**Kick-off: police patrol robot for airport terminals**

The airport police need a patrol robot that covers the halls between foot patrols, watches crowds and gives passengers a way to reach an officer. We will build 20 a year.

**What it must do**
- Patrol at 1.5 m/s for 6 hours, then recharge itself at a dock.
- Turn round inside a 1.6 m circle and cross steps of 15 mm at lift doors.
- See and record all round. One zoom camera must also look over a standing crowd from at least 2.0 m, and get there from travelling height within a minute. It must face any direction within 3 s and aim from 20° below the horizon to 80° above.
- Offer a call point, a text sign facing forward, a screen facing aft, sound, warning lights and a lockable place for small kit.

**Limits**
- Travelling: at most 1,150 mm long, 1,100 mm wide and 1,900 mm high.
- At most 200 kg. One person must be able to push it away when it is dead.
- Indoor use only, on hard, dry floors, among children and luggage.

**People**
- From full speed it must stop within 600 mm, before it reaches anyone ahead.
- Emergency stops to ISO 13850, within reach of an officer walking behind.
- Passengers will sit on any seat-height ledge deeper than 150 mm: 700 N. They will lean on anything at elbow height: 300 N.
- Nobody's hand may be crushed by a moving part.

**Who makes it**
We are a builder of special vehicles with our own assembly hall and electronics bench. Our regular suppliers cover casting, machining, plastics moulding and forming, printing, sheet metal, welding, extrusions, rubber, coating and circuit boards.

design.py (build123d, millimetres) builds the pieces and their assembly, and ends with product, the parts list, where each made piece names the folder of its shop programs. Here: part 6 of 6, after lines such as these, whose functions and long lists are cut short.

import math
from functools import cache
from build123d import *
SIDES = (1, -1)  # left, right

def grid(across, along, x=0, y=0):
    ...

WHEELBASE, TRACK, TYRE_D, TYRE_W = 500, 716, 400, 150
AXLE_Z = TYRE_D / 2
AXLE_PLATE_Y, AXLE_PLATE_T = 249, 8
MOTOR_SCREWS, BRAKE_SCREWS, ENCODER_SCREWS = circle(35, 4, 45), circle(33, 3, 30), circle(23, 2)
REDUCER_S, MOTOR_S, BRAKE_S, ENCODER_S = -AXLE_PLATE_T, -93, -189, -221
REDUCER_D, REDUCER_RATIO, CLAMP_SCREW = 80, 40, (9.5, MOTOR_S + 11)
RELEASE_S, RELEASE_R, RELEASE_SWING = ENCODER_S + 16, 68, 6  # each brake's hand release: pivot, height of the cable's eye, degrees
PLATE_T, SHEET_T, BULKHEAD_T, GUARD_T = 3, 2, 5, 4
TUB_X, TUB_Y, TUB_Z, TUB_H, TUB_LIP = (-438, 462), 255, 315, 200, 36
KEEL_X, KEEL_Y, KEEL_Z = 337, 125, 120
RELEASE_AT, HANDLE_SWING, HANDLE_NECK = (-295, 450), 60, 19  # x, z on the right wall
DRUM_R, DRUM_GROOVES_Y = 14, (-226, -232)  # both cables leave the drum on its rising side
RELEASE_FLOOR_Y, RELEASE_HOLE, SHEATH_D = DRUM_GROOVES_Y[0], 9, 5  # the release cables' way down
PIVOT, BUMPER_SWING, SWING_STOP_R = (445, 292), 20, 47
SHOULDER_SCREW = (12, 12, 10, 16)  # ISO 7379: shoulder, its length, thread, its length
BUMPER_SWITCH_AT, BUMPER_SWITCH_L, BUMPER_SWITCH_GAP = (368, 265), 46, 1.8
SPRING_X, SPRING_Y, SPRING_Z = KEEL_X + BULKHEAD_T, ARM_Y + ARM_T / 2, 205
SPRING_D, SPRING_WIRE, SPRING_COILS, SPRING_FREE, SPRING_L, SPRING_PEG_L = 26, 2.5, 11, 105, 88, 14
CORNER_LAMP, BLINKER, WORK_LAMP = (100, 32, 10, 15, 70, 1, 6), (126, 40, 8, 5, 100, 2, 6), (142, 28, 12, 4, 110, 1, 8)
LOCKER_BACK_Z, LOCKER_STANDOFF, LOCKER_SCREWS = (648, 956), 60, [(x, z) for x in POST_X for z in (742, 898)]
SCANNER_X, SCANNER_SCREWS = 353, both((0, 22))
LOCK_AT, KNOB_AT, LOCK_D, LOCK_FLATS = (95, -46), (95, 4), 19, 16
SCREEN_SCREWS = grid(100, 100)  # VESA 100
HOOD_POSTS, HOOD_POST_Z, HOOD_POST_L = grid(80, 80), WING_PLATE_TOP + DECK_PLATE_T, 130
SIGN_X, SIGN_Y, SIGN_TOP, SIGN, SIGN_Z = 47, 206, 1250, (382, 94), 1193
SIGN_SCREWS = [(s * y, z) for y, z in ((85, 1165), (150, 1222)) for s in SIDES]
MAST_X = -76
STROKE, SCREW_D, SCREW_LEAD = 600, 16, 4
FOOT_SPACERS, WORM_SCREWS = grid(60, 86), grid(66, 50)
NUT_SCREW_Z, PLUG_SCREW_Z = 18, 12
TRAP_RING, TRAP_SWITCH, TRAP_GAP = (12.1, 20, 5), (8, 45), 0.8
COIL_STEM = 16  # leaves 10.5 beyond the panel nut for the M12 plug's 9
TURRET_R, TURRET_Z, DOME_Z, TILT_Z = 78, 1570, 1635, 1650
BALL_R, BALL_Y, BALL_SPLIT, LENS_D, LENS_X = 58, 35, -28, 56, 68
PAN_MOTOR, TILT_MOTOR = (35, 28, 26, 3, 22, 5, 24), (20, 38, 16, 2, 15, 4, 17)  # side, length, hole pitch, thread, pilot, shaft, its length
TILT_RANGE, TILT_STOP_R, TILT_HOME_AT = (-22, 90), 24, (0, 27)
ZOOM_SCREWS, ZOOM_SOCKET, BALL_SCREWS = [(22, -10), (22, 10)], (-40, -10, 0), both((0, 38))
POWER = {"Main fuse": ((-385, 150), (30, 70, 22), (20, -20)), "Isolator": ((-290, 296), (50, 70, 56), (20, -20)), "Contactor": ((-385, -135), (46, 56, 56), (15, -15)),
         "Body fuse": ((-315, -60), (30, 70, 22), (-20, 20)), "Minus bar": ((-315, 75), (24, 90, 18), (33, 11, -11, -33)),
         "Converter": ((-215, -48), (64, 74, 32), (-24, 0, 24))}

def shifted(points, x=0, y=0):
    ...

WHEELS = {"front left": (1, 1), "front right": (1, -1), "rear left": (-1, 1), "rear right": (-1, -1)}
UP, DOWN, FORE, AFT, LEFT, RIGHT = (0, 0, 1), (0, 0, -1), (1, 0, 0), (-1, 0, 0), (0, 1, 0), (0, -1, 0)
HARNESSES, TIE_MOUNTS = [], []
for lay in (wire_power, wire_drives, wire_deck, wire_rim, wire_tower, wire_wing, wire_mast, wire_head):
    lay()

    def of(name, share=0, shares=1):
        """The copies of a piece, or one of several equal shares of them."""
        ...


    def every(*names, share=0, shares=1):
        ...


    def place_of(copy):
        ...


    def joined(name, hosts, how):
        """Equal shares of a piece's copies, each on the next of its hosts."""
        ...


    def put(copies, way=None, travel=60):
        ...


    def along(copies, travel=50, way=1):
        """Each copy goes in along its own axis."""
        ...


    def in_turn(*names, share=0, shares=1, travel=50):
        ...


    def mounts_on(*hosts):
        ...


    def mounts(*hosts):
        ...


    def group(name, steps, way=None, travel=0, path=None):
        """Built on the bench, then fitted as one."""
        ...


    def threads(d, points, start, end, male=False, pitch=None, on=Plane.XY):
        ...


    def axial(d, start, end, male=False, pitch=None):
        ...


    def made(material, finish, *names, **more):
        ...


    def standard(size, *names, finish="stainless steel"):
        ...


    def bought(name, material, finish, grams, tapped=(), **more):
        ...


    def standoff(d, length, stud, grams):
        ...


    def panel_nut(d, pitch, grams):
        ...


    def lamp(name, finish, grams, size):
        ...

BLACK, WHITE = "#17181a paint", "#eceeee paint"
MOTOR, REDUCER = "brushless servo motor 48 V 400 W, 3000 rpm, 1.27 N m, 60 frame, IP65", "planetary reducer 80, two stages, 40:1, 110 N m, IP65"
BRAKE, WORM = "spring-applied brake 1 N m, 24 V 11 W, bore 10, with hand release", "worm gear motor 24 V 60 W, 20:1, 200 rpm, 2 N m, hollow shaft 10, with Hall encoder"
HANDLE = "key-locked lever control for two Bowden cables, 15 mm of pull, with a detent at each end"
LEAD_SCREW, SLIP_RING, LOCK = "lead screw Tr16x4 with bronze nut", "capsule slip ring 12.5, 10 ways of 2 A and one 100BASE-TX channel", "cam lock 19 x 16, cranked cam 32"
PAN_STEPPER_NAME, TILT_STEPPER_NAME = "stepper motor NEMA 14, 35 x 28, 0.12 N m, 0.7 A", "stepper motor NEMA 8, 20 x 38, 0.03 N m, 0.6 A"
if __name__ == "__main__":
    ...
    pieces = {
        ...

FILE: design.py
        **made("aluminium 6061-T6", "anodised aluminium", "Wing plate", "Left tray", "Right tray", "Screen plate", "Mast foot", "Mast jaw", "Mast tube", "Mast plug", "Head plate", "Pan deck",
               "Pan housing", "Pan spindle", "Pan spacer", "Drive trunnion", "Hollow trunnion", "Ledge plate", "Spring peg"),
        **made("aluminium 6063-T6", "anodised aluminium", "Frame post", "Mast column"),
        **made("aluminium 5052-H32", WHITE, "Rear hatch", "Stop frame"),
        **made("aluminium 5052-H32", "anodised aluminium", "Brow plate"),
        **made("ABS", "black plastic", "Locker back"),
        **made("copper", "nickel", "Charging strip"),
        **made("acetal (POM)", "black plastic", "Contact block", "Mast carrier", "Mast guide", "Screw steady"),
        **made("ABS", WHITE, "Deck cover", "Nose cover", "Left cover", "Right cover", "Rear cover", "Wing top", "Wing bottom", "Sign housing", "Sign bezel", "Door", "Door stop"),
        **made("PA12", WHITE, "Hood", "Mast collar", "Camera ring", "Ring lid", "Mast cap", "Camera base"),
        **made("PA12", BLACK, "Cowl", "Turret", "Yoke", "Camera ball", "Ball back", "Scanner shelf", "Nose bracket", "Left nose cleat", "Right nose cleat", "Camera mount"),
        **made("PA12", "grey plastic", "Cover cleat", "Hinge block", "Hinge arm", "Wing boss", "Slip ring stand"),
        **made("FR4", "green", "Body board", "Head board"),
        **standard("BEARING 6001", "Foot bearing inner", "Foot bearing outer"),
        **standard("BEARING 6205", "Axle bearing inner", "Axle bearing outer"),
        **standard("BEARING 6801", "Tilt bearing inner", "Tilt bearing outer"),
        **standard("BEARING 6805", "Pan bearing inner", "Pan bearing outer"),
        **standard("CLINCH M6", "Clinch nut"),
        **standard("DIN1587 M10", "Wheel nut", finish="blackened steel"),
        **standard("DIN6799 6", "Steady clip"),
        **standard("DIN6799 9", "Foot clip"),
        **standard("INSERT M3x4", "Tilt stop insert", finish="brass"),
        **standard("ISO7040 M16", "Axle nut"),
        **standard("ISO10511 M4", "Flap nut"),
        **standard("ISO7040 M6", "Standoff nut", "Keel nut"),
        **standard("ISO10642 M4x10", "Carrier screw"),
        **standard("ISO10642 M6x16", "Ledge screw"),
        **standard("ISO2338 10x40", "Balance pin"),
        **standard("ISO2338 4x50", "Hinge pin"),
        **standard("ISO4017 M12x20", "Keel bolt"),
        **standard("ISO4026 M3x4", "Set screw"),
        **standard("ISO4026 M5x6", "Sleeve screw"),
        **standard("ISO4762 M10x30", "Wheel stud"),
        **standard("ISO4762 M2x8", "Tilt motor screw"),
        **standard("ISO4762 M3x10", "Clamp screw", "Pan housing screw", "Tilt stop screw"),
        **standard("ISO4762 M3x6", "Trunnion screw"),
        **standard("ISO4762 M3x8", "Zoom screw"),
        **standard("ISO4762 M4x40", "Brake screw"),
        **standard("ISO4762 M5x12", "Shelf screw"),
        **standard("ISO4762 M5x16", "Motor screw", "Strip screw"),
        **standard("ISO4762 M5x6", "Terminal screw"),
        **standard("ISO4762 M5x20", "Reducer screw", "Worm screw"),
        **standard("ISO4762 M6x20", "Foot screw"),
        **standard("ISO4762 M6x12", "Battery screw"),
        **standard("ISO4762 M8x20", "Housing screw"),
        **standard("ISO7089 M12", "Keel washer"),
        **standard("ISO7089 M3", "Corner lamp washer", "Blinker washer", "Work lamp washer", "Pan motor washer", "Tilt switch washer"),
        **standard("ISO7089 M4", "Sign washer"),
        **standard("ISO7380 M3x10", "Pan motor screw"),
        **standard("ISO7380 M3x5", "Reed screw"),
        **standard("ISO7380 M3x6", "Board screw", "Head board screw"),
        **standard("ISO7380 M3x8", "Encoder screw", "Depth camera screw", "Corner lamp screw", "Blinker screw", "Work lamp screw"),
        **standard("ISO7380 M4x10", "Screen screw", "Scanner screw", "Knob screw", "Plug screw", "Yoke screw", "Locker screw"),
        **standard("ISO7380 M4x12", "Sign screw", "Column screw", "Head plate screw", "Pan deck screw"),
        **standard("ISO7380 M4x12", "Flap screw", finish="blackened steel"),
        **standard("ISO7380 M4x16", "Base screw"),
        **standard("ISO7380 M4x30", "Fan screw"),
        **standard("ISO7380 M4x10", "End plate screw", finish="blackened steel"),
        **standard("ISO7380 M4x8", "Driver screw", "Left unit screw", "Right unit screw", "Gear screw", "Mount screw", "Sounder screw", "Stand screw", "Cam screw", "Handle screw",
                   "Floor scanner screw"),
        **standard("ISO7380 M5x10", "Stay screw", "Strut screw", "Screen plate screw", "Side screw", "Rear cover screw"),
        **standard("ISO7380 M5x12", "Tray screw", "Wing screw"),
        **standard("ISO7380 M5x20", "Block screw", "Collar screw"),
        **standard("ISO7380 M5x8", "Eye screw", "Skirt screw", "Hatch screw"),
        **standard("ISO7380 M6x12", "Keel screw", "Bracket screw"),
        **standard("ISO7380 M6x16", "Deck bolt", "Deck screw"),
        **standard("ISO7380 M6x20", "Cleat screw", "Peg screw"),
        **standard("ISO7380 M6x16", "Guard bolt", finish="blackened steel"),
        **standard("ISO7380 M8x20", "Post foot screw", "Post head screw"),
        **standard("MAGNET 6x3", "Magnet", "Tilt magnet"),
        **standard("RIVET 4x4", "Stay rivet", finish="blackened steel"),
        **standard("TAPPING 2.9x9.5", "Ring camera screw", "Slip ring screw", "Back screw", "Turret screw", "Tilt switch screw", "Stop frame screw"),
        **standard("TAPPING 4.2x13", "Cowl screw", "Ring screw", "Ring lid screw"),
        **standard("TAPPING 4.2x16", "Boss screw"),
        **standard("TAPPING 4.2x16", "Nose screw", finish="blackened steel"),
        "Tyre": bought("tubeless pneumatic tyre 16 x 6-8, 400 x 150", "rubber", "black rubber", 3700),
        "Rim": bought("cast aluminium wheel 8 x 5, four holes on 100", "aluminium A356", "chrome", 2100),
        "Axle washer": bought("heavy washer DIN 7349 17 x 40 x 6", "steel", "zinc steel", 48),
        "Wing washer": bought("large washer ISO 7093 5.3 x 15 x 1.2", "stainless steel", "stainless steel", 1.5),
        **{name: bought("large washer ISO 7093 6.4 x 18 x 1.6", "stainless steel", "stainless steel", 3) for name in ("Deck washer", "Cleat washer")},
        "Hub cap": bought("snap-on hub cap 58", "PP", "black plastic", 25),
        "Shaft seal": bought("rotary shaft seal 40 x 52 x 7, type AS", "rubber NBR", "black rubber", 10),
        "Circlip": bought("bore circlip DIN 472 52 x 2", "spring steel", "blackened steel", 8, flexible=True),
        "Hub key": bought("parallel key DIN 6885 A 8 x 7 x 25", "steel C45", "steel", 10),
        "Sleeve key": bought("parallel key DIN 6885 A 6 x 6 x 28", "steel C45", "steel", 8),
        "Reducer case": bought(REDUCER, "steel", BLACK, 1500, threads(5, MOTOR_SCREWS, MOTOR_S, MOTOR_S + 12)),
        "Reducer carrier": bought(REDUCER, "steel", "steel", 750),
        "Reducer sun": bought(REDUCER, "steel", "steel", 150, threads(3, [CLAMP_SCREW], 0.5, 9, on=Plane.XZ)),
        **{name: bought("sealing plug 7", "LDPE", "black plastic", 0.2) for name in ("Reducer plug", "Housing plug")},
        "Motor stator": bought(MOTOR, "aluminium", BLACK, 1050, threads(4, BRAKE_SCREWS, BRAKE_S, BRAKE_S + 10)),
        "Motor rotor": bought(MOTOR, "steel", "steel", 470),
        "Brake body": bought(BRAKE, "steel", "zinc steel", 640, threads(3, ENCODER_SCREWS, ENCODER_S, ENCODER_S + 8)),
        "Brake disc": bought(BRAKE, "aluminium", "black linings", 53),
        "Release stirrup": bought(BRAKE, "steel", "zinc steel", 32, threads(5, [(0, 0)], -44, -39, on=Plane.XZ)),
        "Release rod": bought(BRAKE, "steel", "zinc steel", 15, axial(5, 0, -4.5, True)),
        "Release case": bought(HANDLE, "PA6-GF30", "black plastic", 90, axial(HANDLE_NECK, -PLATE_T, 6, True, 1)),
        "Release drum": bought(HANDLE, "zinc", "chrome", 70, axial(4, 19.8, 10)),
        "Release handle": bought(HANDLE, "zinc", "chrome", 50),
        **{name: bought("shoulder screw ISO 7379 12 x 12, M10", "steel", "blackened steel", 35, axial(SHOULDER_SCREW[2], 0, -SHOULDER_SCREW[3], True)) for name in ("Pivot screw", "Stop screw")},
        "Bumper switch": bought("fail-safe inductive switch M12 x 1, 24 V, 0.5 to 4 mm, two safety outputs", "brass", "nickel", 25, axial(12, 0, BUMPER_SWITCH_L, True, 1)),
        "Release switch": bought("fail-safe inductive switch M12 x 1 with lead, 24 V, 0.5 to 4 mm, two safety outputs", "brass", "nickel", 25, axial(12, 0, BUMPER_SWITCH_L, True, 1)),
        "Restart switch": bought("key switch 22 mm with leads, spring return, 24 V 1 A, IP65", "zinc", "black plastic", 45, axial(22, 0, -16, True, 1.5)),
        "Floor scanner": bought("safety laser scanner, 3 m protective field, two field sets chosen by a complementary pair, two safety outputs, 24 V 6 W", "aluminium", "black plastic", 600),
        "Safety controller": bought("configurable two-channel safety controller 24 V 3 W, three stop zones, with 8k2 edge input, pulse input, six 1 A switching outputs and a 6 A relay output", "PC", "#e6c21a plastic", 300),
        "Charge guard": bought("ideal diode module 60 V 20 A, with 15 A fuse", "aluminium", "anodised aluminium", 150),
        "Converter": bought("DC-DC converter 36 to 60 V in, 24 V 15 A out", "aluminium", "anodised aluminium", 300),
        "Cleat spacer": bought("spacer 6.4 x 12 x 5", "stainless steel", "stainless steel", 3),
        "Carrier plunger": bought("press-in spring plunger 5 x 6, acetal ball, 6 N", "acetal (POM)", "white plastic", 0.3),
        "Tilt switch": bought("flange Hall switch, 5 V", "PA6-GF30", "black plastic", 4),
        "Encoder": bought("optical kit encoder 1024 lines with U, V, W commutation tracks, 5 V, bore 10", "PC", "black plastic", 45),
        "Weld nut": bought("weld nut DIN 929 M12", "mild steel S235", BLACK, 14, axial(12, 0, 10)),
        "Wall nut": bought("weld nut DIN 929 M4", "mild steel S235", BLACK, 1.5, axial(4, 0, 3.5)),
        **{name: bought("weld nut DIN 929 M5", "mild steel S235", BLACK, 2, axial(5, 0, 4)) for name in ("Floor nut", "Strut nut")},
        "Keel plug": bought("blind grommet 35 x 2", "rubber EPDM", "black rubber", 6),
        "Grommet": bought("grommet 40 x 32 x 5", "rubber EPDM", "black rubber", 7),
        "Bush": bought("flanged sintered bush 12 x 16 x 10, flange 22 x 2", "sintered bronze", "bronze", 8),
        "Bar plug": bought("ribbed tube plug 30 x 30", "LDPE", "black plastic", 5),
        "Safety edge": bought("pressure-sensitive safety edge 30 x 24, 8k2", "rubber EPDM", "black rubber", 380),
        "Battery": bought("LiFePO4 battery pack 51.2 V 30 Ah, 60 A, with protection board, thermistor, coulomb counter, isolated CAN port and a charge port fused at 20 A", "steel", "#2b4f86 paint", 15000),
        "Motor driver": bought("dual brushless motor driver 48 V, 2 x 15 A, 24 V logic and brake outputs, precharge, safe torque off and safe speed limit (143 rpm), CAN with terminator", "aluminium", "anodised aluminium", 750),
        "Main fuse": bought("bolt-down fuse 60 A 80 V in holder", "PA6-GF30", "black plastic", 60),
        "Body fuse": bought("bolt-down fuse 10 A 80 V in holder", "PA6-GF30", "black plastic", 60),
        "Isolator": bought("battery isolator switch 100 A 60 V, removable key", "PA6-GF30", "#c0281e plastic", 220),
        "Contactor": bought("DC contactor 100 A 80 V, coil 24 V 4 W, with mirror contact", "PA6-GF30", "black plastic", 380),
        "Minus bar": bought("bus bar 100 A, four M6 studs", "PA6-GF30", "black plastic", 110),
        "Computer": bought("fanless navigation computer 24 V 45 W, two CAN ports", "aluminium", "dark grey paint", 1900),
        "Video recorder": bought("mobile video recorder with Ethernet switch, 8 powered coax inputs, 24 V 20 W", "aluminium", "grey paint", 1000),
        "Router": bought("cellular and Wi-Fi router with GNSS, 24 V 6 W", "aluminium", "anodised aluminium", 300),
        "Amplifier": bought("USB audio amplifier 2 x 10 W, 24 V, with microphone input", "aluminium", "black anodised aluminium", 280),
        "Inertial unit": bought("inertial measurement unit, USB", "aluminium", "#d9731a paint", 60),
        "Scanner": bought("planar laser scanner 270 degrees, 24 V 5 W, Ethernet", "aluminium", "black plastic", 450, threads(4, SCANNER_SCREWS, 0, 8)),
        "Depth camera": bought("stereo depth camera 90 x 25 x 25, USB", "aluminium", "black plastic", 72, threads(3, [(s * 22.5, 0) for s in SIDES], 0, 6)),
        "Sonar": bought("ultrasonic sensor 12 V, three-wire LIN with a stored node address, in rubber sleeve", "rubber", "black plastic", 14),
        "Front camera": bought("flush camera 14 mm, power over coax, in rubber sleeve", "rubber", "black plastic", 12),
        "Rear camera": bought("reversing camera, power over coax", "ABS", "dark grey plastic", 25, axial(12, 0, -12, True, 1)),
        "Ring camera": bought("wide-angle camera 26 x 26, 2.8 mm lens, power over coax", "aluminium", "black plastic", 35),
        "Zoom camera": bought("10x zoom network camera block, 12 V 4 W", "aluminium", "black plastic", 150, threads(3, ZOOM_SCREWS, -19, -13, on=Plane.XZ)),
        "Lens glass": bought("optical window 48 x 2", "glass", "clear", 9),
        "Corner lamp": lamp("LED marker lamp, red, 24 V 1 W", "#e0262b plastic", 35, CORNER_LAMP),
        "Blinker": lamp("LED flasher, 12 LEDs, 24 V 8 W", "#b9bcc0 plastic", 80, BLINKER),
        "Work lamp": lamp("LED work lamp, 24 V 6 W", "#c9cbcd plastic", 80, WORK_LAMP),
        "Text sign": bought("LED matrix sign 128 x 32, 24 V 20 W, CAN", "ABS", "#26282a plastic", 520, threads(4, shifted(SIGN_SCREWS, y=-SIGN_Z), 0, 12)),
        "Screen": bought("open-frame bar-type LCD 2:1, picture 354 x 177, 24 V 15 W, VESA 100", "aluminium", "#2a2a2c plastic", 1500, threads(4, SCREEN_SCREWS, 0, 9)),
        "Battery gauge": bought("snap-in battery gauge 12 V, LIN", "ABS", "black plastic", 20),
        "Fan": bought("fan 80 x 25, 24 V 2 W, IP55", "PBT-GF30", "black plastic", 85),
        "Speaker": bought("loudspeaker 78 x 78, 8 ohm, 10 W", "steel", "black plastic", 220),
        "Siren": bought("piezo siren 24 V 5 W", "ABS", "black plastic", 70),
        "Microphone": bought("panel microphone", "ABS", "black plastic", 18, axial(12, 0, -12, True, 1)),
        "Antenna": bought("GNSS and cellular dome antenna 148", "ASA", "white plastic", 320, axial(16, 0, -14, True, 1.5)),
        "Call button": bought("panel push button 22 mm, momentary, flush", "stainless steel 304", "stainless steel", 35, axial(22, 0, -16, True, 1.5)),
        "Stop button": bought("emergency stop button 22 mm, 30 mm head, 2 NC, short body", "PA6", "#c0181e plastic", 45, axial(22, 0, -16, True, 1.5)),
        "Lock barrel": bought(LOCK, "zinc", "chrome", 18, axial(LOCK_D, 0, -16, True, 1)),
        "Lock plug": bought(LOCK, "zinc", "chrome", 15, axial(4, -18, -9)),
        "Lock cam": bought(LOCK, "steel", "zinc steel", 9),
        "Door knob": bought("pull knob 20, M4", "stainless steel 304", "chrome", 22, axial(4, 0, 9)),
        "Slot nut": bought("T-slot nut with spring ball, slot 8, M5, for 30 profile", "steel", "zinc steel", 7, axial(5, 1.2, -5.6)),
        **{name: panel_nut(22, 1.5, 5) for name in ("Call button nut", "Stop button nut", "Restart switch nut")},
        **{name: panel_nut(12, 1, 3) for name in ("Rear camera nut", "Microphone nut", "Coil nut", "Bumper switch nut", "Release switch nut")},
        "Antenna nut": panel_nut(16, 1.5, 5), "Lock nut": panel_nut(LOCK_D, 1, 4), "Release nut": panel_nut(HANDLE_NECK, 1, 4), "Home switch nut": panel_nut(8, 1, 2),
        "Deck standoff": standoff(6, 110, 12, 70), "Foot standoff": standoff(6, 50, 12, 31), "Wing standoff": standoff(5, 55, 8, 22), "Pan standoff": standoff(4, 60, 6, 19),
        "Locker standoff": standoff(4, LOCKER_STANDOFF, 6, 19),
        "Board standoff": standoff(3, 10, 6, 2), "Head board standoff": standoff(3, 6, 6, 1), "Ledge standoff": standoff(6, 105, 12, 67), "Hood standoff": standoff(5, HOOD_POST_L, 10, 55),
        "Worm gearbox": bought(WORM, "aluminium", "aluminium", 1050, threads(5, WORM_SCREWS, 0, -10)),
        "Worm output": bought(WORM, "steel", "steel", 90),
        "Lead screw": bought(LEAD_SCREW, "steel C45", "steel", 820),
        "Lead nut": bought(LEAD_SCREW, "bronze", "bronze", 100, [t for s in SIDES for t in threads(4, [(0, NUT_SCREW_Z)], s * 12.9, s * 8, on=Plane.XZ)]),
        "Reed switch": bought("reed limit switch, changeover", "PA6-GF30", "black plastic", 6),
        "Wiper": bought("rod wiper 30 x 38 x 5", "rubber NBR", "black rubber", 3),
        "Coil end": bought("M12 12-way bulkhead elbow of the coiled lead", "TPU", "black plastic", 15, axial(12, 0, -COIL_STEM, True, 1)),
        "Slip ring stator": bought(SLIP_RING, "PA6-GF30", "black plastic", 8),
        "Slip ring rotor": bought(SLIP_RING, "PA6-GF30", "black plastic", 3),
        "Slip ring bush": bought("rubber bush 6 x 16 x 7", "rubber EPDM", "black rubber", 2),
        "Home switch": bought("Hall switch M8 x 1, 45 long, 5 V", "brass", "nickel", 14, axial(8, 0, 45, True, 1)),
        "Trap switch": bought("inductive switch M8 x 1, 45 long, 24 V 200 mA, 1.5 mm, PNP, normally open", "brass", "nickel", 14, axial(TRAP_SWITCH[0], 0, TRAP_SWITCH[1], True, 1)),
        "Trap switch nut": panel_nut(TRAP_SWITCH[0], 1, 2),
        "Trap ring": bought("spacer 12.1 x 20 x 5", "steel", "zinc steel", 8),
        "Pan motor": bought(PAN_STEPPER_NAME, "steel", BLACK, 100, threads(3, grid(PAN_MOTOR[2], PAN_MOTOR[2]), 0, -5)),
        "Pan rotor": bought(PAN_STEPPER_NAME, "steel", "steel", 35),
        "Tilt motor": bought(TILT_STEPPER_NAME, "steel", BLACK, 60, threads(2, grid(TILT_MOTOR[2], TILT_MOTOR[2]), 0, -3)),
        "Tilt rotor": bought(TILT_STEPPER_NAME, "steel", "steel", 20),
        "Pan pulley": bought("timing pulley GT2, 80 teeth, bore 25", "aluminium", "aluminium", 42, threads(3, [(0, 8)], 16.5, 12.5, on=Plane.YZ)),
        "Pan pinion": bought("timing pulley GT2, 16 teeth, bore 5", "aluminium", "aluminium", 4, threads(3, [(0, 8)], 6.5, 2.5, on=Plane.YZ)),
        "Tilt pulley": bought("timing pulley GT2, 60 teeth, bore 8", "aluminium", "aluminium", 28, threads(3, [(0, 8)], 8, 4, on=Plane.YZ)),
        "Tilt pinion": bought("timing pulley GT2, 16 teeth, bore 4", "aluminium", "aluminium", 4, threads(3, [(0, 8)], 6, 2, on=Plane.YZ)),
        "Pan belt": bought("timing belt GT2, 6 wide, 200 long", "rubber", "black rubber", 2, flexible=True),
        "Tilt belt": bought("timing belt GT2, 6 wide, 232 long", "rubber", "black rubber", 2, flexible=True),
        "Keel grommet": bought("grommet 17 x 10 x 5", "rubber EPDM", "black rubber", 1),
        "Floor grommet": bought("grommet 9 x 5 x 3", "rubber EPDM", "black rubber", 0.5),
        "Release grommet": bought("grommet 9 x 5 x 2", "rubber EPDM", "black rubber", 0.5),
        "Tie mount": bought("self-adhesive cable tie mount 20 x 20", "PA6", "black plastic", 1),
    }

    bodies = {
        "frame": ["Chassis tub-1"],
        **{f"{corner} wheel": every("Tyre", "Rim", "Hub cap", "Wheel stud", "Wheel nut", "Hub", "Hub key", "Axle washer", "Axle nut", "Axle", "Axle bearing inner", "Coupling sleeve",
                                    "Sleeve key", "Sleeve screw", "Reducer carrier", share=k, shares=4) for k, corner in enumerate(WHEELS)},
        **{f"{corner} rotor": every("Motor rotor", "Reducer sun", "Clamp screw", "Brake disc", share=k, shares=4) for k, corner in enumerate(WHEELS)},
        **{f"{corner} release": every("Release stirrup", "Release rod", share=k, shares=4) for k, corner in enumerate(WHEELS)},
        "release handle": every("Release drum", "Release handle", "Handle screw"),
        "bumper": every("Bumper bar", "Bumper arm", "Bush", "Bar plug", "Safety edge", "Left guard", "Right guard", "Guard top", "Left guard foot", "Right guard foot", "Guard bolt", "Nut block")
        + mounts_on("Bumper bar"),
        **{f"{side} door": every("Door", "Hinge arm", "Lock barrel", "Lock nut", "Door knob", "Knob screw", share=k, shares=2) for k, side in enumerate(("left", "right"))},
        **{f"{side} lock": every("Lock plug", "Lock cam", "Cam screw", share=k, shares=2) for k, side in enumerate(("left", "right"))},
        "mast screw": every("Lead screw", "Worm output", "Foot bearing inner", "Trap ring", "Foot clip", "Screw steady", "Steady clip"),
        "mast": every("Mast tube", "Mast carrier", "Carrier plunger", "Lead nut", "Carrier screw", "Mast plug", "Plug screw", "Head plate", "Head plate screw", "Mast cap", "Camera base", "Base screw",
                      "Slip ring stand", "Stand screw", "Slip ring stator", "Slip ring screw", "Pan standoff", "Pan deck", "Pan deck screw", "Pan housing", "Pan housing screw",
                      "Pan bearing outer", "Pan motor", "Pan motor washer", "Pan motor screw", "Pan belt", "Home switch", "Home switch nut", "Head board", "Head board standoff", "Head board screw")
        + ["Magnet-1", "Coil end-2", "Coil nut-2"],
        "pan rotor": ["Pan rotor-1", "Pan pinion-1", "Set screw-2"],
        "turret": every("Pan spindle", "Pan spacer", "Pan bearing inner", "Pan pulley", "Slip ring rotor", "Slip ring bush", "Yoke", "Yoke screw", "Tilt bearing outer", "Tilt motor", "Tilt motor screw", "Tilt belt",
                        "Tilt stop insert", "Tilt stop screw", "Tilt switch", "Tilt switch washer", "Tilt switch screw", "Turret", "Turret screw") + ["Magnet-2", "Set screw-1"] + mounts_on("Yoke"),
        "tilt rotor": ["Tilt rotor-1", "Tilt pinion-1", "Set screw-4"],
        "camera": every("Camera ball", "Ball back", "Back screw", "Zoom camera", "Zoom screw", "Lens glass", "Drive trunnion", "Hollow trunnion", "Trunnion screw", "Tilt bearing inner",
                        "Tilt pulley", "Tilt magnet", "Balance pin") + ["Set screw-3"],
    }

    def joint(name, on, moves, copy, kind="hinge", axis=None, **more):
        return {"name": name, "type": kind, "on": on, "moves": moves, "at": place_of(copy).origin, "axis": axis or place_of(copy).z_dir, **more}

    DOOR_SWING = 106
    joints = [
        *[joint(f"{corner} {part}", "frame", f"{corner} {part}", f"Tyre-{k + 1}", axis=LEFT) for k, corner in enumerate(WHEELS) for part in ("wheel", "rotor")],
        joint("mast lift", "frame", "mast", "Mast tube-1", "slide", range=[0, STROKE]),
        joint("mast screw", "frame", "mast screw", "Lead screw-1"),
        joint("pan", "mast", "turret", "Pan spindle-1"),
        joint("pan rotor", "mast", "pan rotor", "Pan pinion-1"),
        joint("tilt", "turret", "camera", "Camera ball-1", axis=RIGHT, range=TILT_RANGE),
        joint("tilt rotor", "turret", "tilt rotor", "Tilt pinion-1", axis=RIGHT),
        joint("bumper", "frame", "bumper", "Pivot screw-1", range=[0, BUMPER_SWING]),
        joint("brake release", "frame", "release handle", "Release handle-1", range=[0, HANDLE_SWING], holds_by=["Release drum-1", "Release case-1"]),
        *[joint(f"{corner} release", "frame", f"{corner} release", copy, axis=-place_of(copy).x_dir, range=[0, RELEASE_SWING]) for corner, copy in zip(WHEELS, of("Release stirrup"))],
        *[j for k, side in enumerate(("left", "right")) for j in (
            joint(f"{side} door", "frame", f"{side} door", f"Hinge block-{2 * k + 1}", range=[0, DOOR_SWING], after={f"{side} lock": 90}, holds_by="hand"),
            joint(f"{side} lock", f"{side} door", f"{side} lock", f"Lock plug-{k + 1}", range=[0, 90], holds_by=[f"Lock plug-{k + 1}", f"Lock barrel-{k + 1}"]))],
    ]

    # Screws in metal get medium threadlocker, the wheel studs high-strength; axle nuts take 80 N m, screws on plastics 1.5 N m at most, the reed screws in the column's wall 0.3 N m.
    joins = [
        # MIG fillet welds, and projection-welded nuts
        *[["Chassis tub-1", copy, "weld"] for copy in every("Keel", "Bulkhead", "Axle plate", "Axle web", "Battery rail", "Battery wedge", "Battery lug", "Bumper hanger", "Driver pad",
                                                           "Wall nut", "Floor nut")],
        *joined("Axle plate", of("Bulkhead"), "weld"), *joined("Axle plate", of("Axle web"), "weld"), *joined("Weld nut", of("Bulkhead"), "weld"),
        *[[copy, "Keel-1", "weld"] for copy in every("Axle web", "Bulkhead", "Strut nut", "Heel")], *joined("Heel", of("Bulkhead"), "weld"),
        *joined("Bumper hanger", ["Bulkhead-1"], "weld"), *joined("Bumper arm", ["Bumper bar-1"], "weld"), *joined("Guard top", ["Left guard-1", "Right guard-1"], "weld"),
        # Metal press fits
        *joined("Clinch nut", ["Chassis tub-1"], "press"), *joined("Axle bearing inner", of("Axle"), "press"),
        ["Foot bearing outer-1", "Mast foot-1", "press"], *joined("Pan bearing inner", ["Pan spindle-1"], "press"),
        *joined("Tilt bearing inner", ["Drive trunnion-1", "Hollow trunnion-1"], "press"),
        # Sold oversize, drawn at their nominal sizes
        *joined("Bush", of("Bumper arm"), "press"), *joined("Shaft seal", of("Bearing housing"), "press"), *joined("Reducer plug", of("Reducer case"), "press"),
        *joined("Housing plug", of("Bearing housing"), "press"), ["Tilt stop insert-1", "Yoke-1", "press"],
        # Rubber and soft plastic, pushed in
        *[[copy, "Deck cover-1", "press"] for copy in every("Sonar", "Front camera")],
        *joined("Bar plug", ["Bumper bar-1"], "press"), *joined("Carrier plunger", ["Mast carrier-1"], "press"),
        ["Slip ring bush-1", "Slip ring rotor-1", "press"], ["Slip ring bush-1", "Pan spindle-1", "press"],
        *joined("Tyre", of("Rim"), "press"),  # air pressure also holds the beads
        ["Magnet-1", "Mast carrier-1", "press"],  # the column's wall keeps it in
        *joined("Hub cap", of("Hub"), "snap"), ["Battery gauge-1", "Rear cover-1", "snap"], *joined("Reducer sun", of("Motor rotor"), "clamp"),
        ["Lead screw-1", "Foot bearing inner-1", "rests"],
        # Two-part acrylic
        *[join for name in ("Cover cleat", "Hinge block", "Door stop") for join in joined(name, ["Left cover-1", "Right cover-1"], "glue")],
        *joined("Hinge arm", of("Door"), "glue"), *joined("Hinge pin", of("Hinge block"), "glue"), *joined("Wing boss", ["Wing top-1"], "glue"), ["Sign bezel-1", "Sign housing-1", "glue"],
        ["Magnet-2", "Yoke-1", "glue"], *[[copy, "Camera ball-1", "glue"] for copy in every("Lens glass", "Tilt magnet")], *joined("Balance pin", ["Ball back-1"], "glue"),
        *[[copy, "Nose cover-1", "glue"] for copy in every("Left nose cleat", "Right nose cleat")],
        # Polyurethane adhesive
        *[[f"{side} guard foot-1", f"{side} guard-1", "glue"] for side in ("Left", "Right")],
        # Adhesive backing
        ["Safety edge-1", "Bumper bar-1", "glue"], *joined("Motor seal", ["Keel-1"], "glue"), *[[copy, host, "glue"] for copy, (host, _) in zip(of("Tie mount"), TIE_MOUNTS)],
    ]

    def sideways(copies, lift, *way):
        """Brought in along `way`, then seated along its own axis."""
        return [{"put": [copy], "path": [place_of(copy).z_dir * lift, *way]} for copy in copies]

    def hooked_on(belt):
        return [{"put": [belt], "in_place": "wound"}]  # an endless belt, looped over its pulleys with the motor slack

    def drive_steps(k):
        """One wheel drive, built on the bench and bolted in from outside."""
        out = tuple(place_of(f"Axle-{k + 1}").z_dir)
        inward, key_way = tuple(-v for v in out), tuple(place_of(f"Axle-{k + 1}").x_dir)
        own = lambda *names: every(*names, share=k, shares=4)
        bearings, keys = list(zip(own("Axle bearing inner"), own("Axle bearing outer"))), own("Sleeve key")
        axle = put(own("Axle")) + put(list(bearings[0]), inward) + put(list(bearings[1]), out, 90) + put(keys[1:] + own("Hub key"), key_way, 20) + put(own("Coupling sleeve"), inward)
        axle += along(own("Sleeve screw")[1])
        reducer = put(own("Reducer case", "Reducer carrier", "Reducer sun")) + put(keys[0], key_way)
        drive = (put(own("Bearing housing")) + group(f"axle {k + 1}", axle, out, 140) + put(own("Circlip"), out, 70) + put(own("Shaft seal"), out, 70)
                 + group(f"reducer {k + 1}", reducer, inward, 50) + along(own("Reducer screw"), 100) + along(own("Sleeve screw")[0], 70) + along(own("Housing plug"))
                 + put(own("Motor stator", "Motor rotor"), inward) + along(own("Motor screw"), 150) + along(own("Clamp screw")) + along(own("Reducer plug"))
                 + put(own("Brake body", "Brake disc", "Release stirrup"), inward) + along(own("Brake screw"), 70) + put(own("Encoder"), inward) + along(own("Encoder screw")))
        return (group(f"drive {k + 1}", drive, out, 330) + along(own("Housing screw"), 200) + along(own("Release rod"), 300)
                + [{"put": [half], "path": [place_of(half).x_dir * 33, [0, 0, -200]]} for half in own("Motor seal")]
                + group(f"hub {k + 1}", put(own("Hub")) + along(own("Wheel stud")), out, 70) + along(own("Axle washer")) + along(own("Axle nut")))

    def wheel_steps(k):
        out = tuple(place_of(f"Axle-{k + 1}").z_dir)
        return (group(f"wheel {k + 1}", put(f"Rim-{k + 1}") + put(f"Tyre-{k + 1}", out, 160), out, 200) + in_turn("Wheel nut", "Hub cap", share=k, shares=4))

    def skirt_steps(k):
        own = dict(share=k, shares=2)
        out = (LEFT, RIGHT)[k]
        return (put(f"Skirt stay-{k + 1}", out, 250) + in_turn("Stay screw", travel=220, **own) + put(f"Skirt strut-{k + 1}", out, 320) + in_turn("Strut screw", travel=320, **own)
                + group(f"skirt {k + 1}", put(f"Skirt-{k + 1}") + in_turn("Skirt flap", "Flap screw", "Flap nut", **own), out, 250) + in_turn("Skirt screw", "Stay rivet", travel=20, **own))

    def side_steps(k):
        cover, own, s = ("Left cover-1", "Right cover-1")[k], dict(share=k, shares=2), SIDES[k]
        out = tuple(place_of(f"Lock barrel-{k + 1}").z_dir)
        inward = tuple(-v for v in out)
        steps = put(cover) + put(every("Cover cleat", "Door stop", **own), inward, 150) + put(f"Door-{k + 1}", out)
        for n in (2 * k + 1, 2 * k + 2):
            steps += group(f"hinge {n}", put(f"Hinge block-{n}") + put(f"Hinge arm-{n}", inward) + along(f"Hinge pin-{n}"), inward, 150)
        steps += (put(every("Lock barrel", "Lock plug", **own), out) + in_turn("Lock nut", **own) + put(f"Lock cam-{k + 1}", inward, 150)
                  + in_turn("Cam screw", "Door knob", "Knob screw", **own))
        return group(f"side {k + 1}", steps, path=[[60, 0, 0], [0, s * 300, 0]]) + in_turn("Side screw", **own)

    def under_wing(name):
        return [{"put": [screw], "path": [[0, 0, -85], [0, math.copysign(350, place_of(screw).origin.Y), 0]]} for screw in of(name)]

    chassis = (put("Chassis tub-1") + sideways(every("Driver pad", "Wall nut", "Floor nut"), 20, [950, 0, 0]) + put(of("Battery rail"), UP, 220)
               + put(of("Battery lug"), AFT, 320) + put(of("Battery wedge"), UP, 220)
               + group("keel", put("Keel-1") + sideways(of("Strut nut"), 20, [0, 0, 200]), DOWN, 60) + put(of("Axle web"), DOWN, 220) + in_turn("Axle plate")
               + [step for k in range(2) for step in group(f"bulkhead {k + 1}", put(f"Bulkhead-{k + 1}") + along(of("Weld nut", k, 2)), (FORE, AFT)[k], 160)]
               + put(of("Heel"), DOWN, 100) + put(of("Bumper hanger"), FORE, 150) + along(of("Clinch nut"), 20) + in_turn("Keel grommet", "Floor grommet", "Release grommet") + mounts("Bulkhead"))
    for copy in mounts_on("Keel", "Chassis tub"):
        seat = place_of(copy)
        chassis.append({"put": [copy], "path": [seat.z_dir * 50, [math.copysign(WHEELBASE / 2 + 20, seat.origin.X) - seat.origin.X, 0, 0], [0, 0, 400]]})
    chassis += (in_turn("Spring peg", "Peg screw", "Lashing eye", "Eye screw", travel=150) + sideways(every("Bumper switch", "Bumper switch nut"), 50, [150, 0, 0])
                + in_turn("Release switch", "Release switch nut", "Restart switch", "Restart switch nut")
                + [{"put": every("Release case", "Release drum"), "path": [[0, 65, 0], [0, 0, 150]]}] + in_turn("Release nut", "Release handle", "Handle screw")
                + [step for k in range(4) for step in drive_steps(k)]
                + group("charging block", put("Contact block-1") + put(of("Charging strip"), DOWN) + in_turn("Strip screw", "Terminal screw"), path=[[0, 0, -20], [200, 0, 0]])
                + in_turn("Block screw", travel=25) + in_turn("Motor driver", "Charge guard", "Driver screw")
                + group("floor scanner", put("Scanner bracket-1") + in_turn("Floor scanner", "Floor scanner screw", travel=110), FORE, 150) + in_turn("Bracket screw", travel=150)
                + put("Battery-1", AFT, 620) + in_turn("Battery screw", travel=310))
    mast = (put("Mast foot-1") + put(every("Worm gearbox", "Worm output"), DOWN) + in_turn("Worm screw")
            + group("lead screw", put(every("Lead screw", "Lead nut")) + put(every("Foot bearing inner", "Foot bearing outer"), DOWN) + put("Trap ring-1", DOWN) + put("Screw steady-1", UP)
                    + put(every("Foot clip", "Steady clip"), AFT), UP, 80)
            + in_turn("Trap switch", "Trap switch nut") + put("Mast tube-1", UP, 680) + put("Mast carrier-1", UP, 870)
            + in_turn("Carrier screw", "Carrier plunger") + along("Magnet-1") + put("Mast column-1", UP, 900) + put("Mast guide-1", UP, 200) + in_turn("Column screw") + along(mounts_on("Mast column")[:2]))
    deck = (group("frame", put("Deck plate-1") + in_turn("Frame post", "Post foot screw", "Grommet", "Deck standoff", "Ledge standoff", "Foot standoff", "Standoff nut") + mounts("Deck plate"), UP, 100)
            + in_turn("Deck bolt", "Fan", "Fan screw", *POWER, "Inertial unit", "Safety controller", "Gear screw")
            + group("depth camera", put("Camera mount-1") + in_turn("Depth camera", "Depth camera screw"), UP, 60) + in_turn("Mount screw")
            + group("mast", mast, UP, 560) + in_turn("Foot screw") + in_turn("Reed switch", "Reed screw") + put(of("Slot nut"), UP, 400) + skirt_steps(0) + skirt_steps(1)
            + in_turn("Ledge plate", "Brow plate", "Ledge screw")
            + group("deck cover", put("Deck cover-1") + in_turn("Sonar", "Front camera", "Corner lamp", "Corner lamp washer", "Corner lamp screw", travel=30) + mounts("Deck cover"), UP, 960)
            + in_turn("Deck washer", "Deck screw", "Cleat spacer", "Cleat washer", "Cleat screw"))
    tower = (group("left tray", put("Left tray-1") + in_turn("Router", "Amplifier", "Left unit screw", "Board standoff", "Body board", "Board screw") + mounts("Left tray"),
                   path=[[0, 45, 0], [0, 0, 400]])
             + group("right tray", put("Right tray-1") + in_turn("Computer", "Video recorder", "Right unit screw"), path=[[0, -45, 0], [0, 0, 400]])
             + in_turn("Tray screw", "Screen plate", "Screen plate screw", "Screen", "Screen screw") + mounts("Screen plate")
             + group("scanner", put("Scanner shelf-1") + in_turn("Scanner", "Scanner screw"), FORE, 100) + put("Nose bracket-1", FORE) + in_turn("Shelf screw", travel=20) + mounts("Scanner shelf")
             + group("wing floor", put("Wing plate-1") + in_turn("Speaker", "Siren", "Sounder screw", "Wing standoff")
                     + group("wing bottom", put("Wing bottom-1") + in_turn("Work lamp", "Work lamp washer", "Work lamp screw", travel=20), DOWN, 80) + in_turn("Wing washer", "Wing screw"), UP, 480)
             + in_turn("Post head screw") + [{"put": [jaw], "path": [[0, s * 30, 0], [0, 0, 420]]} for jaw, s in zip(of("Mast jaw"), SIDES)] + in_turn("Hood standoff") + mounts("Wing plate")
             + along(mounts_on("Mast column")[2:])
             + group("wing top", put("Wing top-1") + put(of("Wing boss"), DOWN) + in_turn("Blinker", "Blinker washer", "Blinker screw", "Antenna", "Antenna nut", "Rear camera", "Rear camera nut", travel=20)
                     + group("cowl", put("Cowl-1") + along("Stop button-2") + along("Stop button nut-2"), UP, 60) + in_turn("Cowl screw"), UP, 420) + under_wing("Boss screw")
             + group("hood", put("Hood-1") + in_turn("Stop frame", "Stop frame screw") + along("Stop button-1", 90) + along("Stop button nut-1")
                     + group("sign", put("Sign housing-1") + along("Text sign-1") + in_turn("Sign washer", "Sign screw", share=1, shares=2)
                             + group("sign bezel", put("Sign bezel-1") + in_turn("Microphone", "Microphone nut"), FORE, 30), FORE, 30) + in_turn("Sign washer", "Sign screw", shares=2, travel=20),
                     UP, 420)
             + in_turn("Mast collar", "Collar screw", "Camera ring", "Ring screw", travel=280)
             + [{"put": [copy], "path": [place_of(copy).x_dir * -16, [0, 0, 100]]} for copy in of("Ring camera")] + in_turn("Ring camera screw", travel=80)
             + group("ring lid", put("Ring lid-1") + along(["Wiper-1", "Coil end-1"], 70) + along("Coil nut-1"), UP, 140) + in_turn("Ring lid screw"))
    spindle = (put("Pan spindle-1") + put(["Pan bearing inner-2", "Pan bearing outer-2"], DOWN) + put("Pan spacer-1", DOWN) + put("Pan housing-1", DOWN)
               + put(["Pan bearing inner-1", "Pan bearing outer-1"], DOWN))
    pan_stage = (put("Pan deck-1") + group("pan spindle", spindle, UP, 40) + in_turn("Pan housing screw") + put(every("Pan motor", "Pan rotor"), UP) + in_turn("Pan motor washer", "Pan motor screw")
                 + put(every("Pan pulley", "Pan pinion"), DOWN) + along(of("Set screw", 0, 2), 90) + hooked_on("Pan belt-1")
                 + group("slip ring", put("Slip ring stand-1") + put(every("Slip ring stator", "Slip ring rotor"), UP) + in_turn("Slip ring screw", "Slip ring bush"), DOWN, 60) + in_turn("Stand screw")
                 + in_turn("Home switch", "Home switch nut", "Head board standoff", "Head board", "Head board screw"))
    yoke = (put("Yoke-1") + mounts("Yoke") + put("Magnet-2", DOWN) + in_turn("Tilt stop insert", "Tilt switch", "Tilt switch washer", "Tilt switch screw")
            + group("tilt motor", put(every("Tilt motor", "Tilt rotor")) + put("Tilt pinion-1", LEFT) + along("Set screw-4"), path=[[0, -20, 0], [0, 0, 120]]) + in_turn("Tilt motor screw"))
    trunnions = [step for k, (name, out, inward) in enumerate((("Drive trunnion", LEFT, RIGHT), ("Hollow trunnion", RIGHT, LEFT)), 1)
                 for step in group(name.lower(), put(f"{name}-1") + put([f"Tilt bearing inner-{k}", f"Tilt bearing outer-{k}"], inward), out, 70)]

    head = (in_turn("Mast plug", "Plug screw") + group("head plate", put("Head plate-1") + along("Coil end-2") + along("Coil nut-2"), UP, 40)
            + in_turn("Head plate screw", "Pan standoff")
            + in_turn("Mast cap", "Camera base", "Base screw", travel=160) + group("pan stage", pan_stage, UP, 90) + in_turn("Pan deck screw")
            + group("yoke", yoke, UP, 40) + in_turn("Yoke screw", travel=130)
            + group("ball", put("Camera ball-1") + in_turn("Lens glass", "Tilt magnet") + put("Zoom camera-1", AFT, 100) + in_turn("Zoom screw"), UP, 110)
            + trunnions + in_turn("Trunnion screw", "Tilt stop screw", travel=90) + put("Tilt pulley-1", LEFT) + along("Set screw-3", 80)
            + hooked_on("Tilt belt-1") + group("ball back", put("Ball back-1") + put(of("Balance pin"), FORE, 30), AFT, 60) + in_turn("Back screw") + put("Turret-1", UP, 150) + in_turn("Turret screw"))
    covers = (in_turn("Locker standoff") + put("Locker back-1", LEFT) + in_turn("Locker screw")
              + side_steps(0) + side_steps(1) + group("rear cover", put("Rear cover-1") + along("Battery gauge-1"), AFT, 250) + in_turn("Rear cover screw")
              + group("nose", put("Nose cover-1") + put(every("Left nose cleat", "Right nose cleat"), AFT, 150) + in_turn("Call button", "Call button nut"), FORE, 300)
              + in_turn("Nose screw", travel=150)
              + put("Lower rear plate-1", AFT) + put("Upper rear plate-1", AFT, 90) + put("Rear hatch-1", AFT) + put("Front plate-1", FORE, 150)
              + in_turn("End plate screw", "Hatch screw", travel=20)
              + [step for k, way in enumerate((FORE, AFT)) for step in group(f"keel door {k + 1}", put(f"Keel door-{k + 1}")
                                                                             + in_turn("Keel plug", "Keel screw", "Keel nut", share=k, shares=2), way, 150)]
              + in_turn("Keel washer", "Keel bolt", "Bumper spring", travel=150)
              + group("bumper", put("Bumper bar-1") + put(of("Bumper arm"), AFT) + in_turn("Bush") + put("Safety edge-1", FORE) + mounts("Bumper bar"), FORE, 150)
              + in_turn("Pivot screw", "Stop screw") + [step for k in range(4) for step in wheel_steps(k)])
    for k, guard in enumerate(("Left guard", "Right guard")):
        covers += put(f"Nut block-{k + 1}", (LEFT, RIGHT)[k], 100) + along(f"Bar plug-{k + 1}")
        covers += group(f"guard {k + 1}", put(f"{guard}-1") + put(f"Guard top-{k + 1}", UP) + put(f"{guard} foot-1", (1, SIDES[k], 0)), FORE, 250)
        covers += along(of("Guard bolt", k, 2))

    def release_cables(end, i):
        """The sheath ends on the right brake's rod and the wire on the left one's, so that one cable draws both together."""
        x, y, z = i * WHEELBASE / 2, AXLE_PLATE_Y + RELEASE_S, AXLE_Z + RELEASE_R
        outlet = (RELEASE_AT[0] + DRUM_R, DRUM_GROOVES_Y[i > 0], RELEASE_AT[1] - 28)
        along_wall = [["frame", (u, -243, 358), FORE] for u in (-190, 170)] * (i > 0)
        sheath = [["frame", outlet, DOWN], *along_wall, ["frame", (x, RELEASE_FLOOR_Y, TUB_Z), DOWN], ["frame", (x, -KEEL_Y - 40, z), LEFT], ["frame", (x, -KEEL_Y, z), LEFT],
                  [f"{end} right release", (x, -y - 4, z), LEFT]]
        core = [["release handle", (*outlet[:2], RELEASE_AT[1] - 5), DOWN], *sheath, [f"{end} left release", (x, y - 4, z), LEFT]]
        return [{"d": SHEATH_D, "finish": "black plastic", "through": sheath}, {"d": 1.5, "finish": "stainless steel", "through": core}]

    product = {
        "name": "Police patrol robot",
        "yearly": 20,
        "pieces": pieces,
        "bodies": bodies,
        "joins": joins,
        "joints": joints,
        "couples": [
            *[{"follows": f"{corner} rotor", "drive": f"{corner} wheel", "ratio": REDUCER_RATIO, "between": [f"Reducer sun-{k + 1}", f"Reducer carrier-{k + 1}"], "unit": True}
              for k, corner in enumerate(WHEELS)],
            # The screw only pushes: it floats up in its bearing, still coupled, if the mast can't fall
            {"follows": "mast screw", "drive": "mast lift", "ratio": -360 / SCREW_LEAD, "between": ["Lead screw-1", "Lead nut-1"], "unit": True},
            {"follows": "pan rotor", "drive": "pan", "between": ["Pan pinion-1", "Pan pulley-1"], "belt": "Pan belt-1"},
            {"follows": "tilt rotor", "drive": "tilt", "between": ["Tilt pinion-1", "Tilt pulley-1"], "belt": "Tilt belt-1"},
            *[{"follows": f"{corner} release", "drive": "brake release", "ratio": RELEASE_SWING / HANDLE_SWING, "cable": True} for corner in WHEELS],
        ],
        "stops": [
            {"joint": "mast lift", "at": 0, "between": ["Mast carrier-1", "Mast foot-1"]},
            {"joint": "mast lift", "at": STROKE, "between": ["Mast carrier-1", "Mast guide-1"]},
            *[{"joint": "bumper", "at": at, "between": ["Bumper arm-1", "Stop screw-1"]} for at in (0, BUMPER_SWING)],
            *[{"joint": "tilt", "at": at, "between": ["Camera ball-1", "Tilt stop screw-1"]} for at in TILT_RANGE],
            *[{"joint": f"{side} door", "at": 0, "between": [f"Door-{k + 1}", f"Door stop-{k + 1}"]} for k, side in enumerate(("left", "right"))],
        ],
        "springs": [{"copy": f"Bumper spring-{k + 1}", "from": ["frame", [SPRING_X, s * SPRING_Y, SPRING_Z]], "to": ["bumper", [SPRING_X + SPRING_L, s * SPRING_Y, SPRING_Z]]} for k, s in enumerate(SIDES)],
        "drives": [
            # 1.27 N m x 40 x 0.94, and 1.5 times that at the drivers' 15 A; 72 rpm is 1.5 m/s; the brakes give 40
            *[{"joint": f"{corner} wheel", "by": [f"Motor stator-{k + 1}", f"Motor rotor-{k + 1}"], "rated": 47, "peak": 71, "speed": 432, "brake": True} for k, corner in enumerate(WHEELS)],
            # 2 N m on a 4 mm lead at 32 %, and 1.5 times that at the chopper's 3.75 A; worm and screw lock themselves
            {"joint": "mast lift", "by": ["Worm gearbox-1", "Worm output-1"], "rated": 1000, "peak": 1500, "speed": 13},
            # 0.12 N m at the head board's 0.7 A x 5, and 0.03 N m at its 0.6 A x 3.75, each x 0.92 for the belt; about half of that without end
            {"joint": "pan", "by": ["Pan motor-1", "Pan rotor-1"], "rated": 0.28, "peak": 0.55, "speed": 100},
            {"joint": "tilt", "by": ["Tilt motor-1", "Tilt rotor-1"], "rated": 0.055, "peak": 0.1, "speed": 60},
        ],
        "tools": [{"on": "Lens glass-1", "at": [MAST_X + LENS_X, 0, TILT_Z], "payload_kg": 0}],  # the mast carries nothing but its own camera
        # It also turns on the spot, by running the two sides against each other
        "rolls": {"along": [1, 0, 0], "wheels": [[f"{corner} wheel", f"Tyre-{k + 1}"] for k, corner in enumerate(WHEELS)]},
        "cables": release_cables("front", 1) + release_cables("rear", -1),
        "harnesses": HARNESSES,
        "order": chassis + deck + tower + head + covers,
        "show": [{"move": {"roll": 900, "pan": -45}, "seconds": 2}, {"move": {"mast lift": STROKE, "tilt": -20}, "seconds": 2}, {"light": True, "seconds": 0.5},
                 {"move": {"pan": 180, "tilt": 45}, "seconds": 1.5}, {"move": {"mast lift": 0, "pan": 0, "tilt": 0}, "seconds": 1.5}],
        "spec": {"grams": 160000, "size": [1027, 992, 1708], "volts": 51.2, "watts": 230, "run_hours": 6},
    }
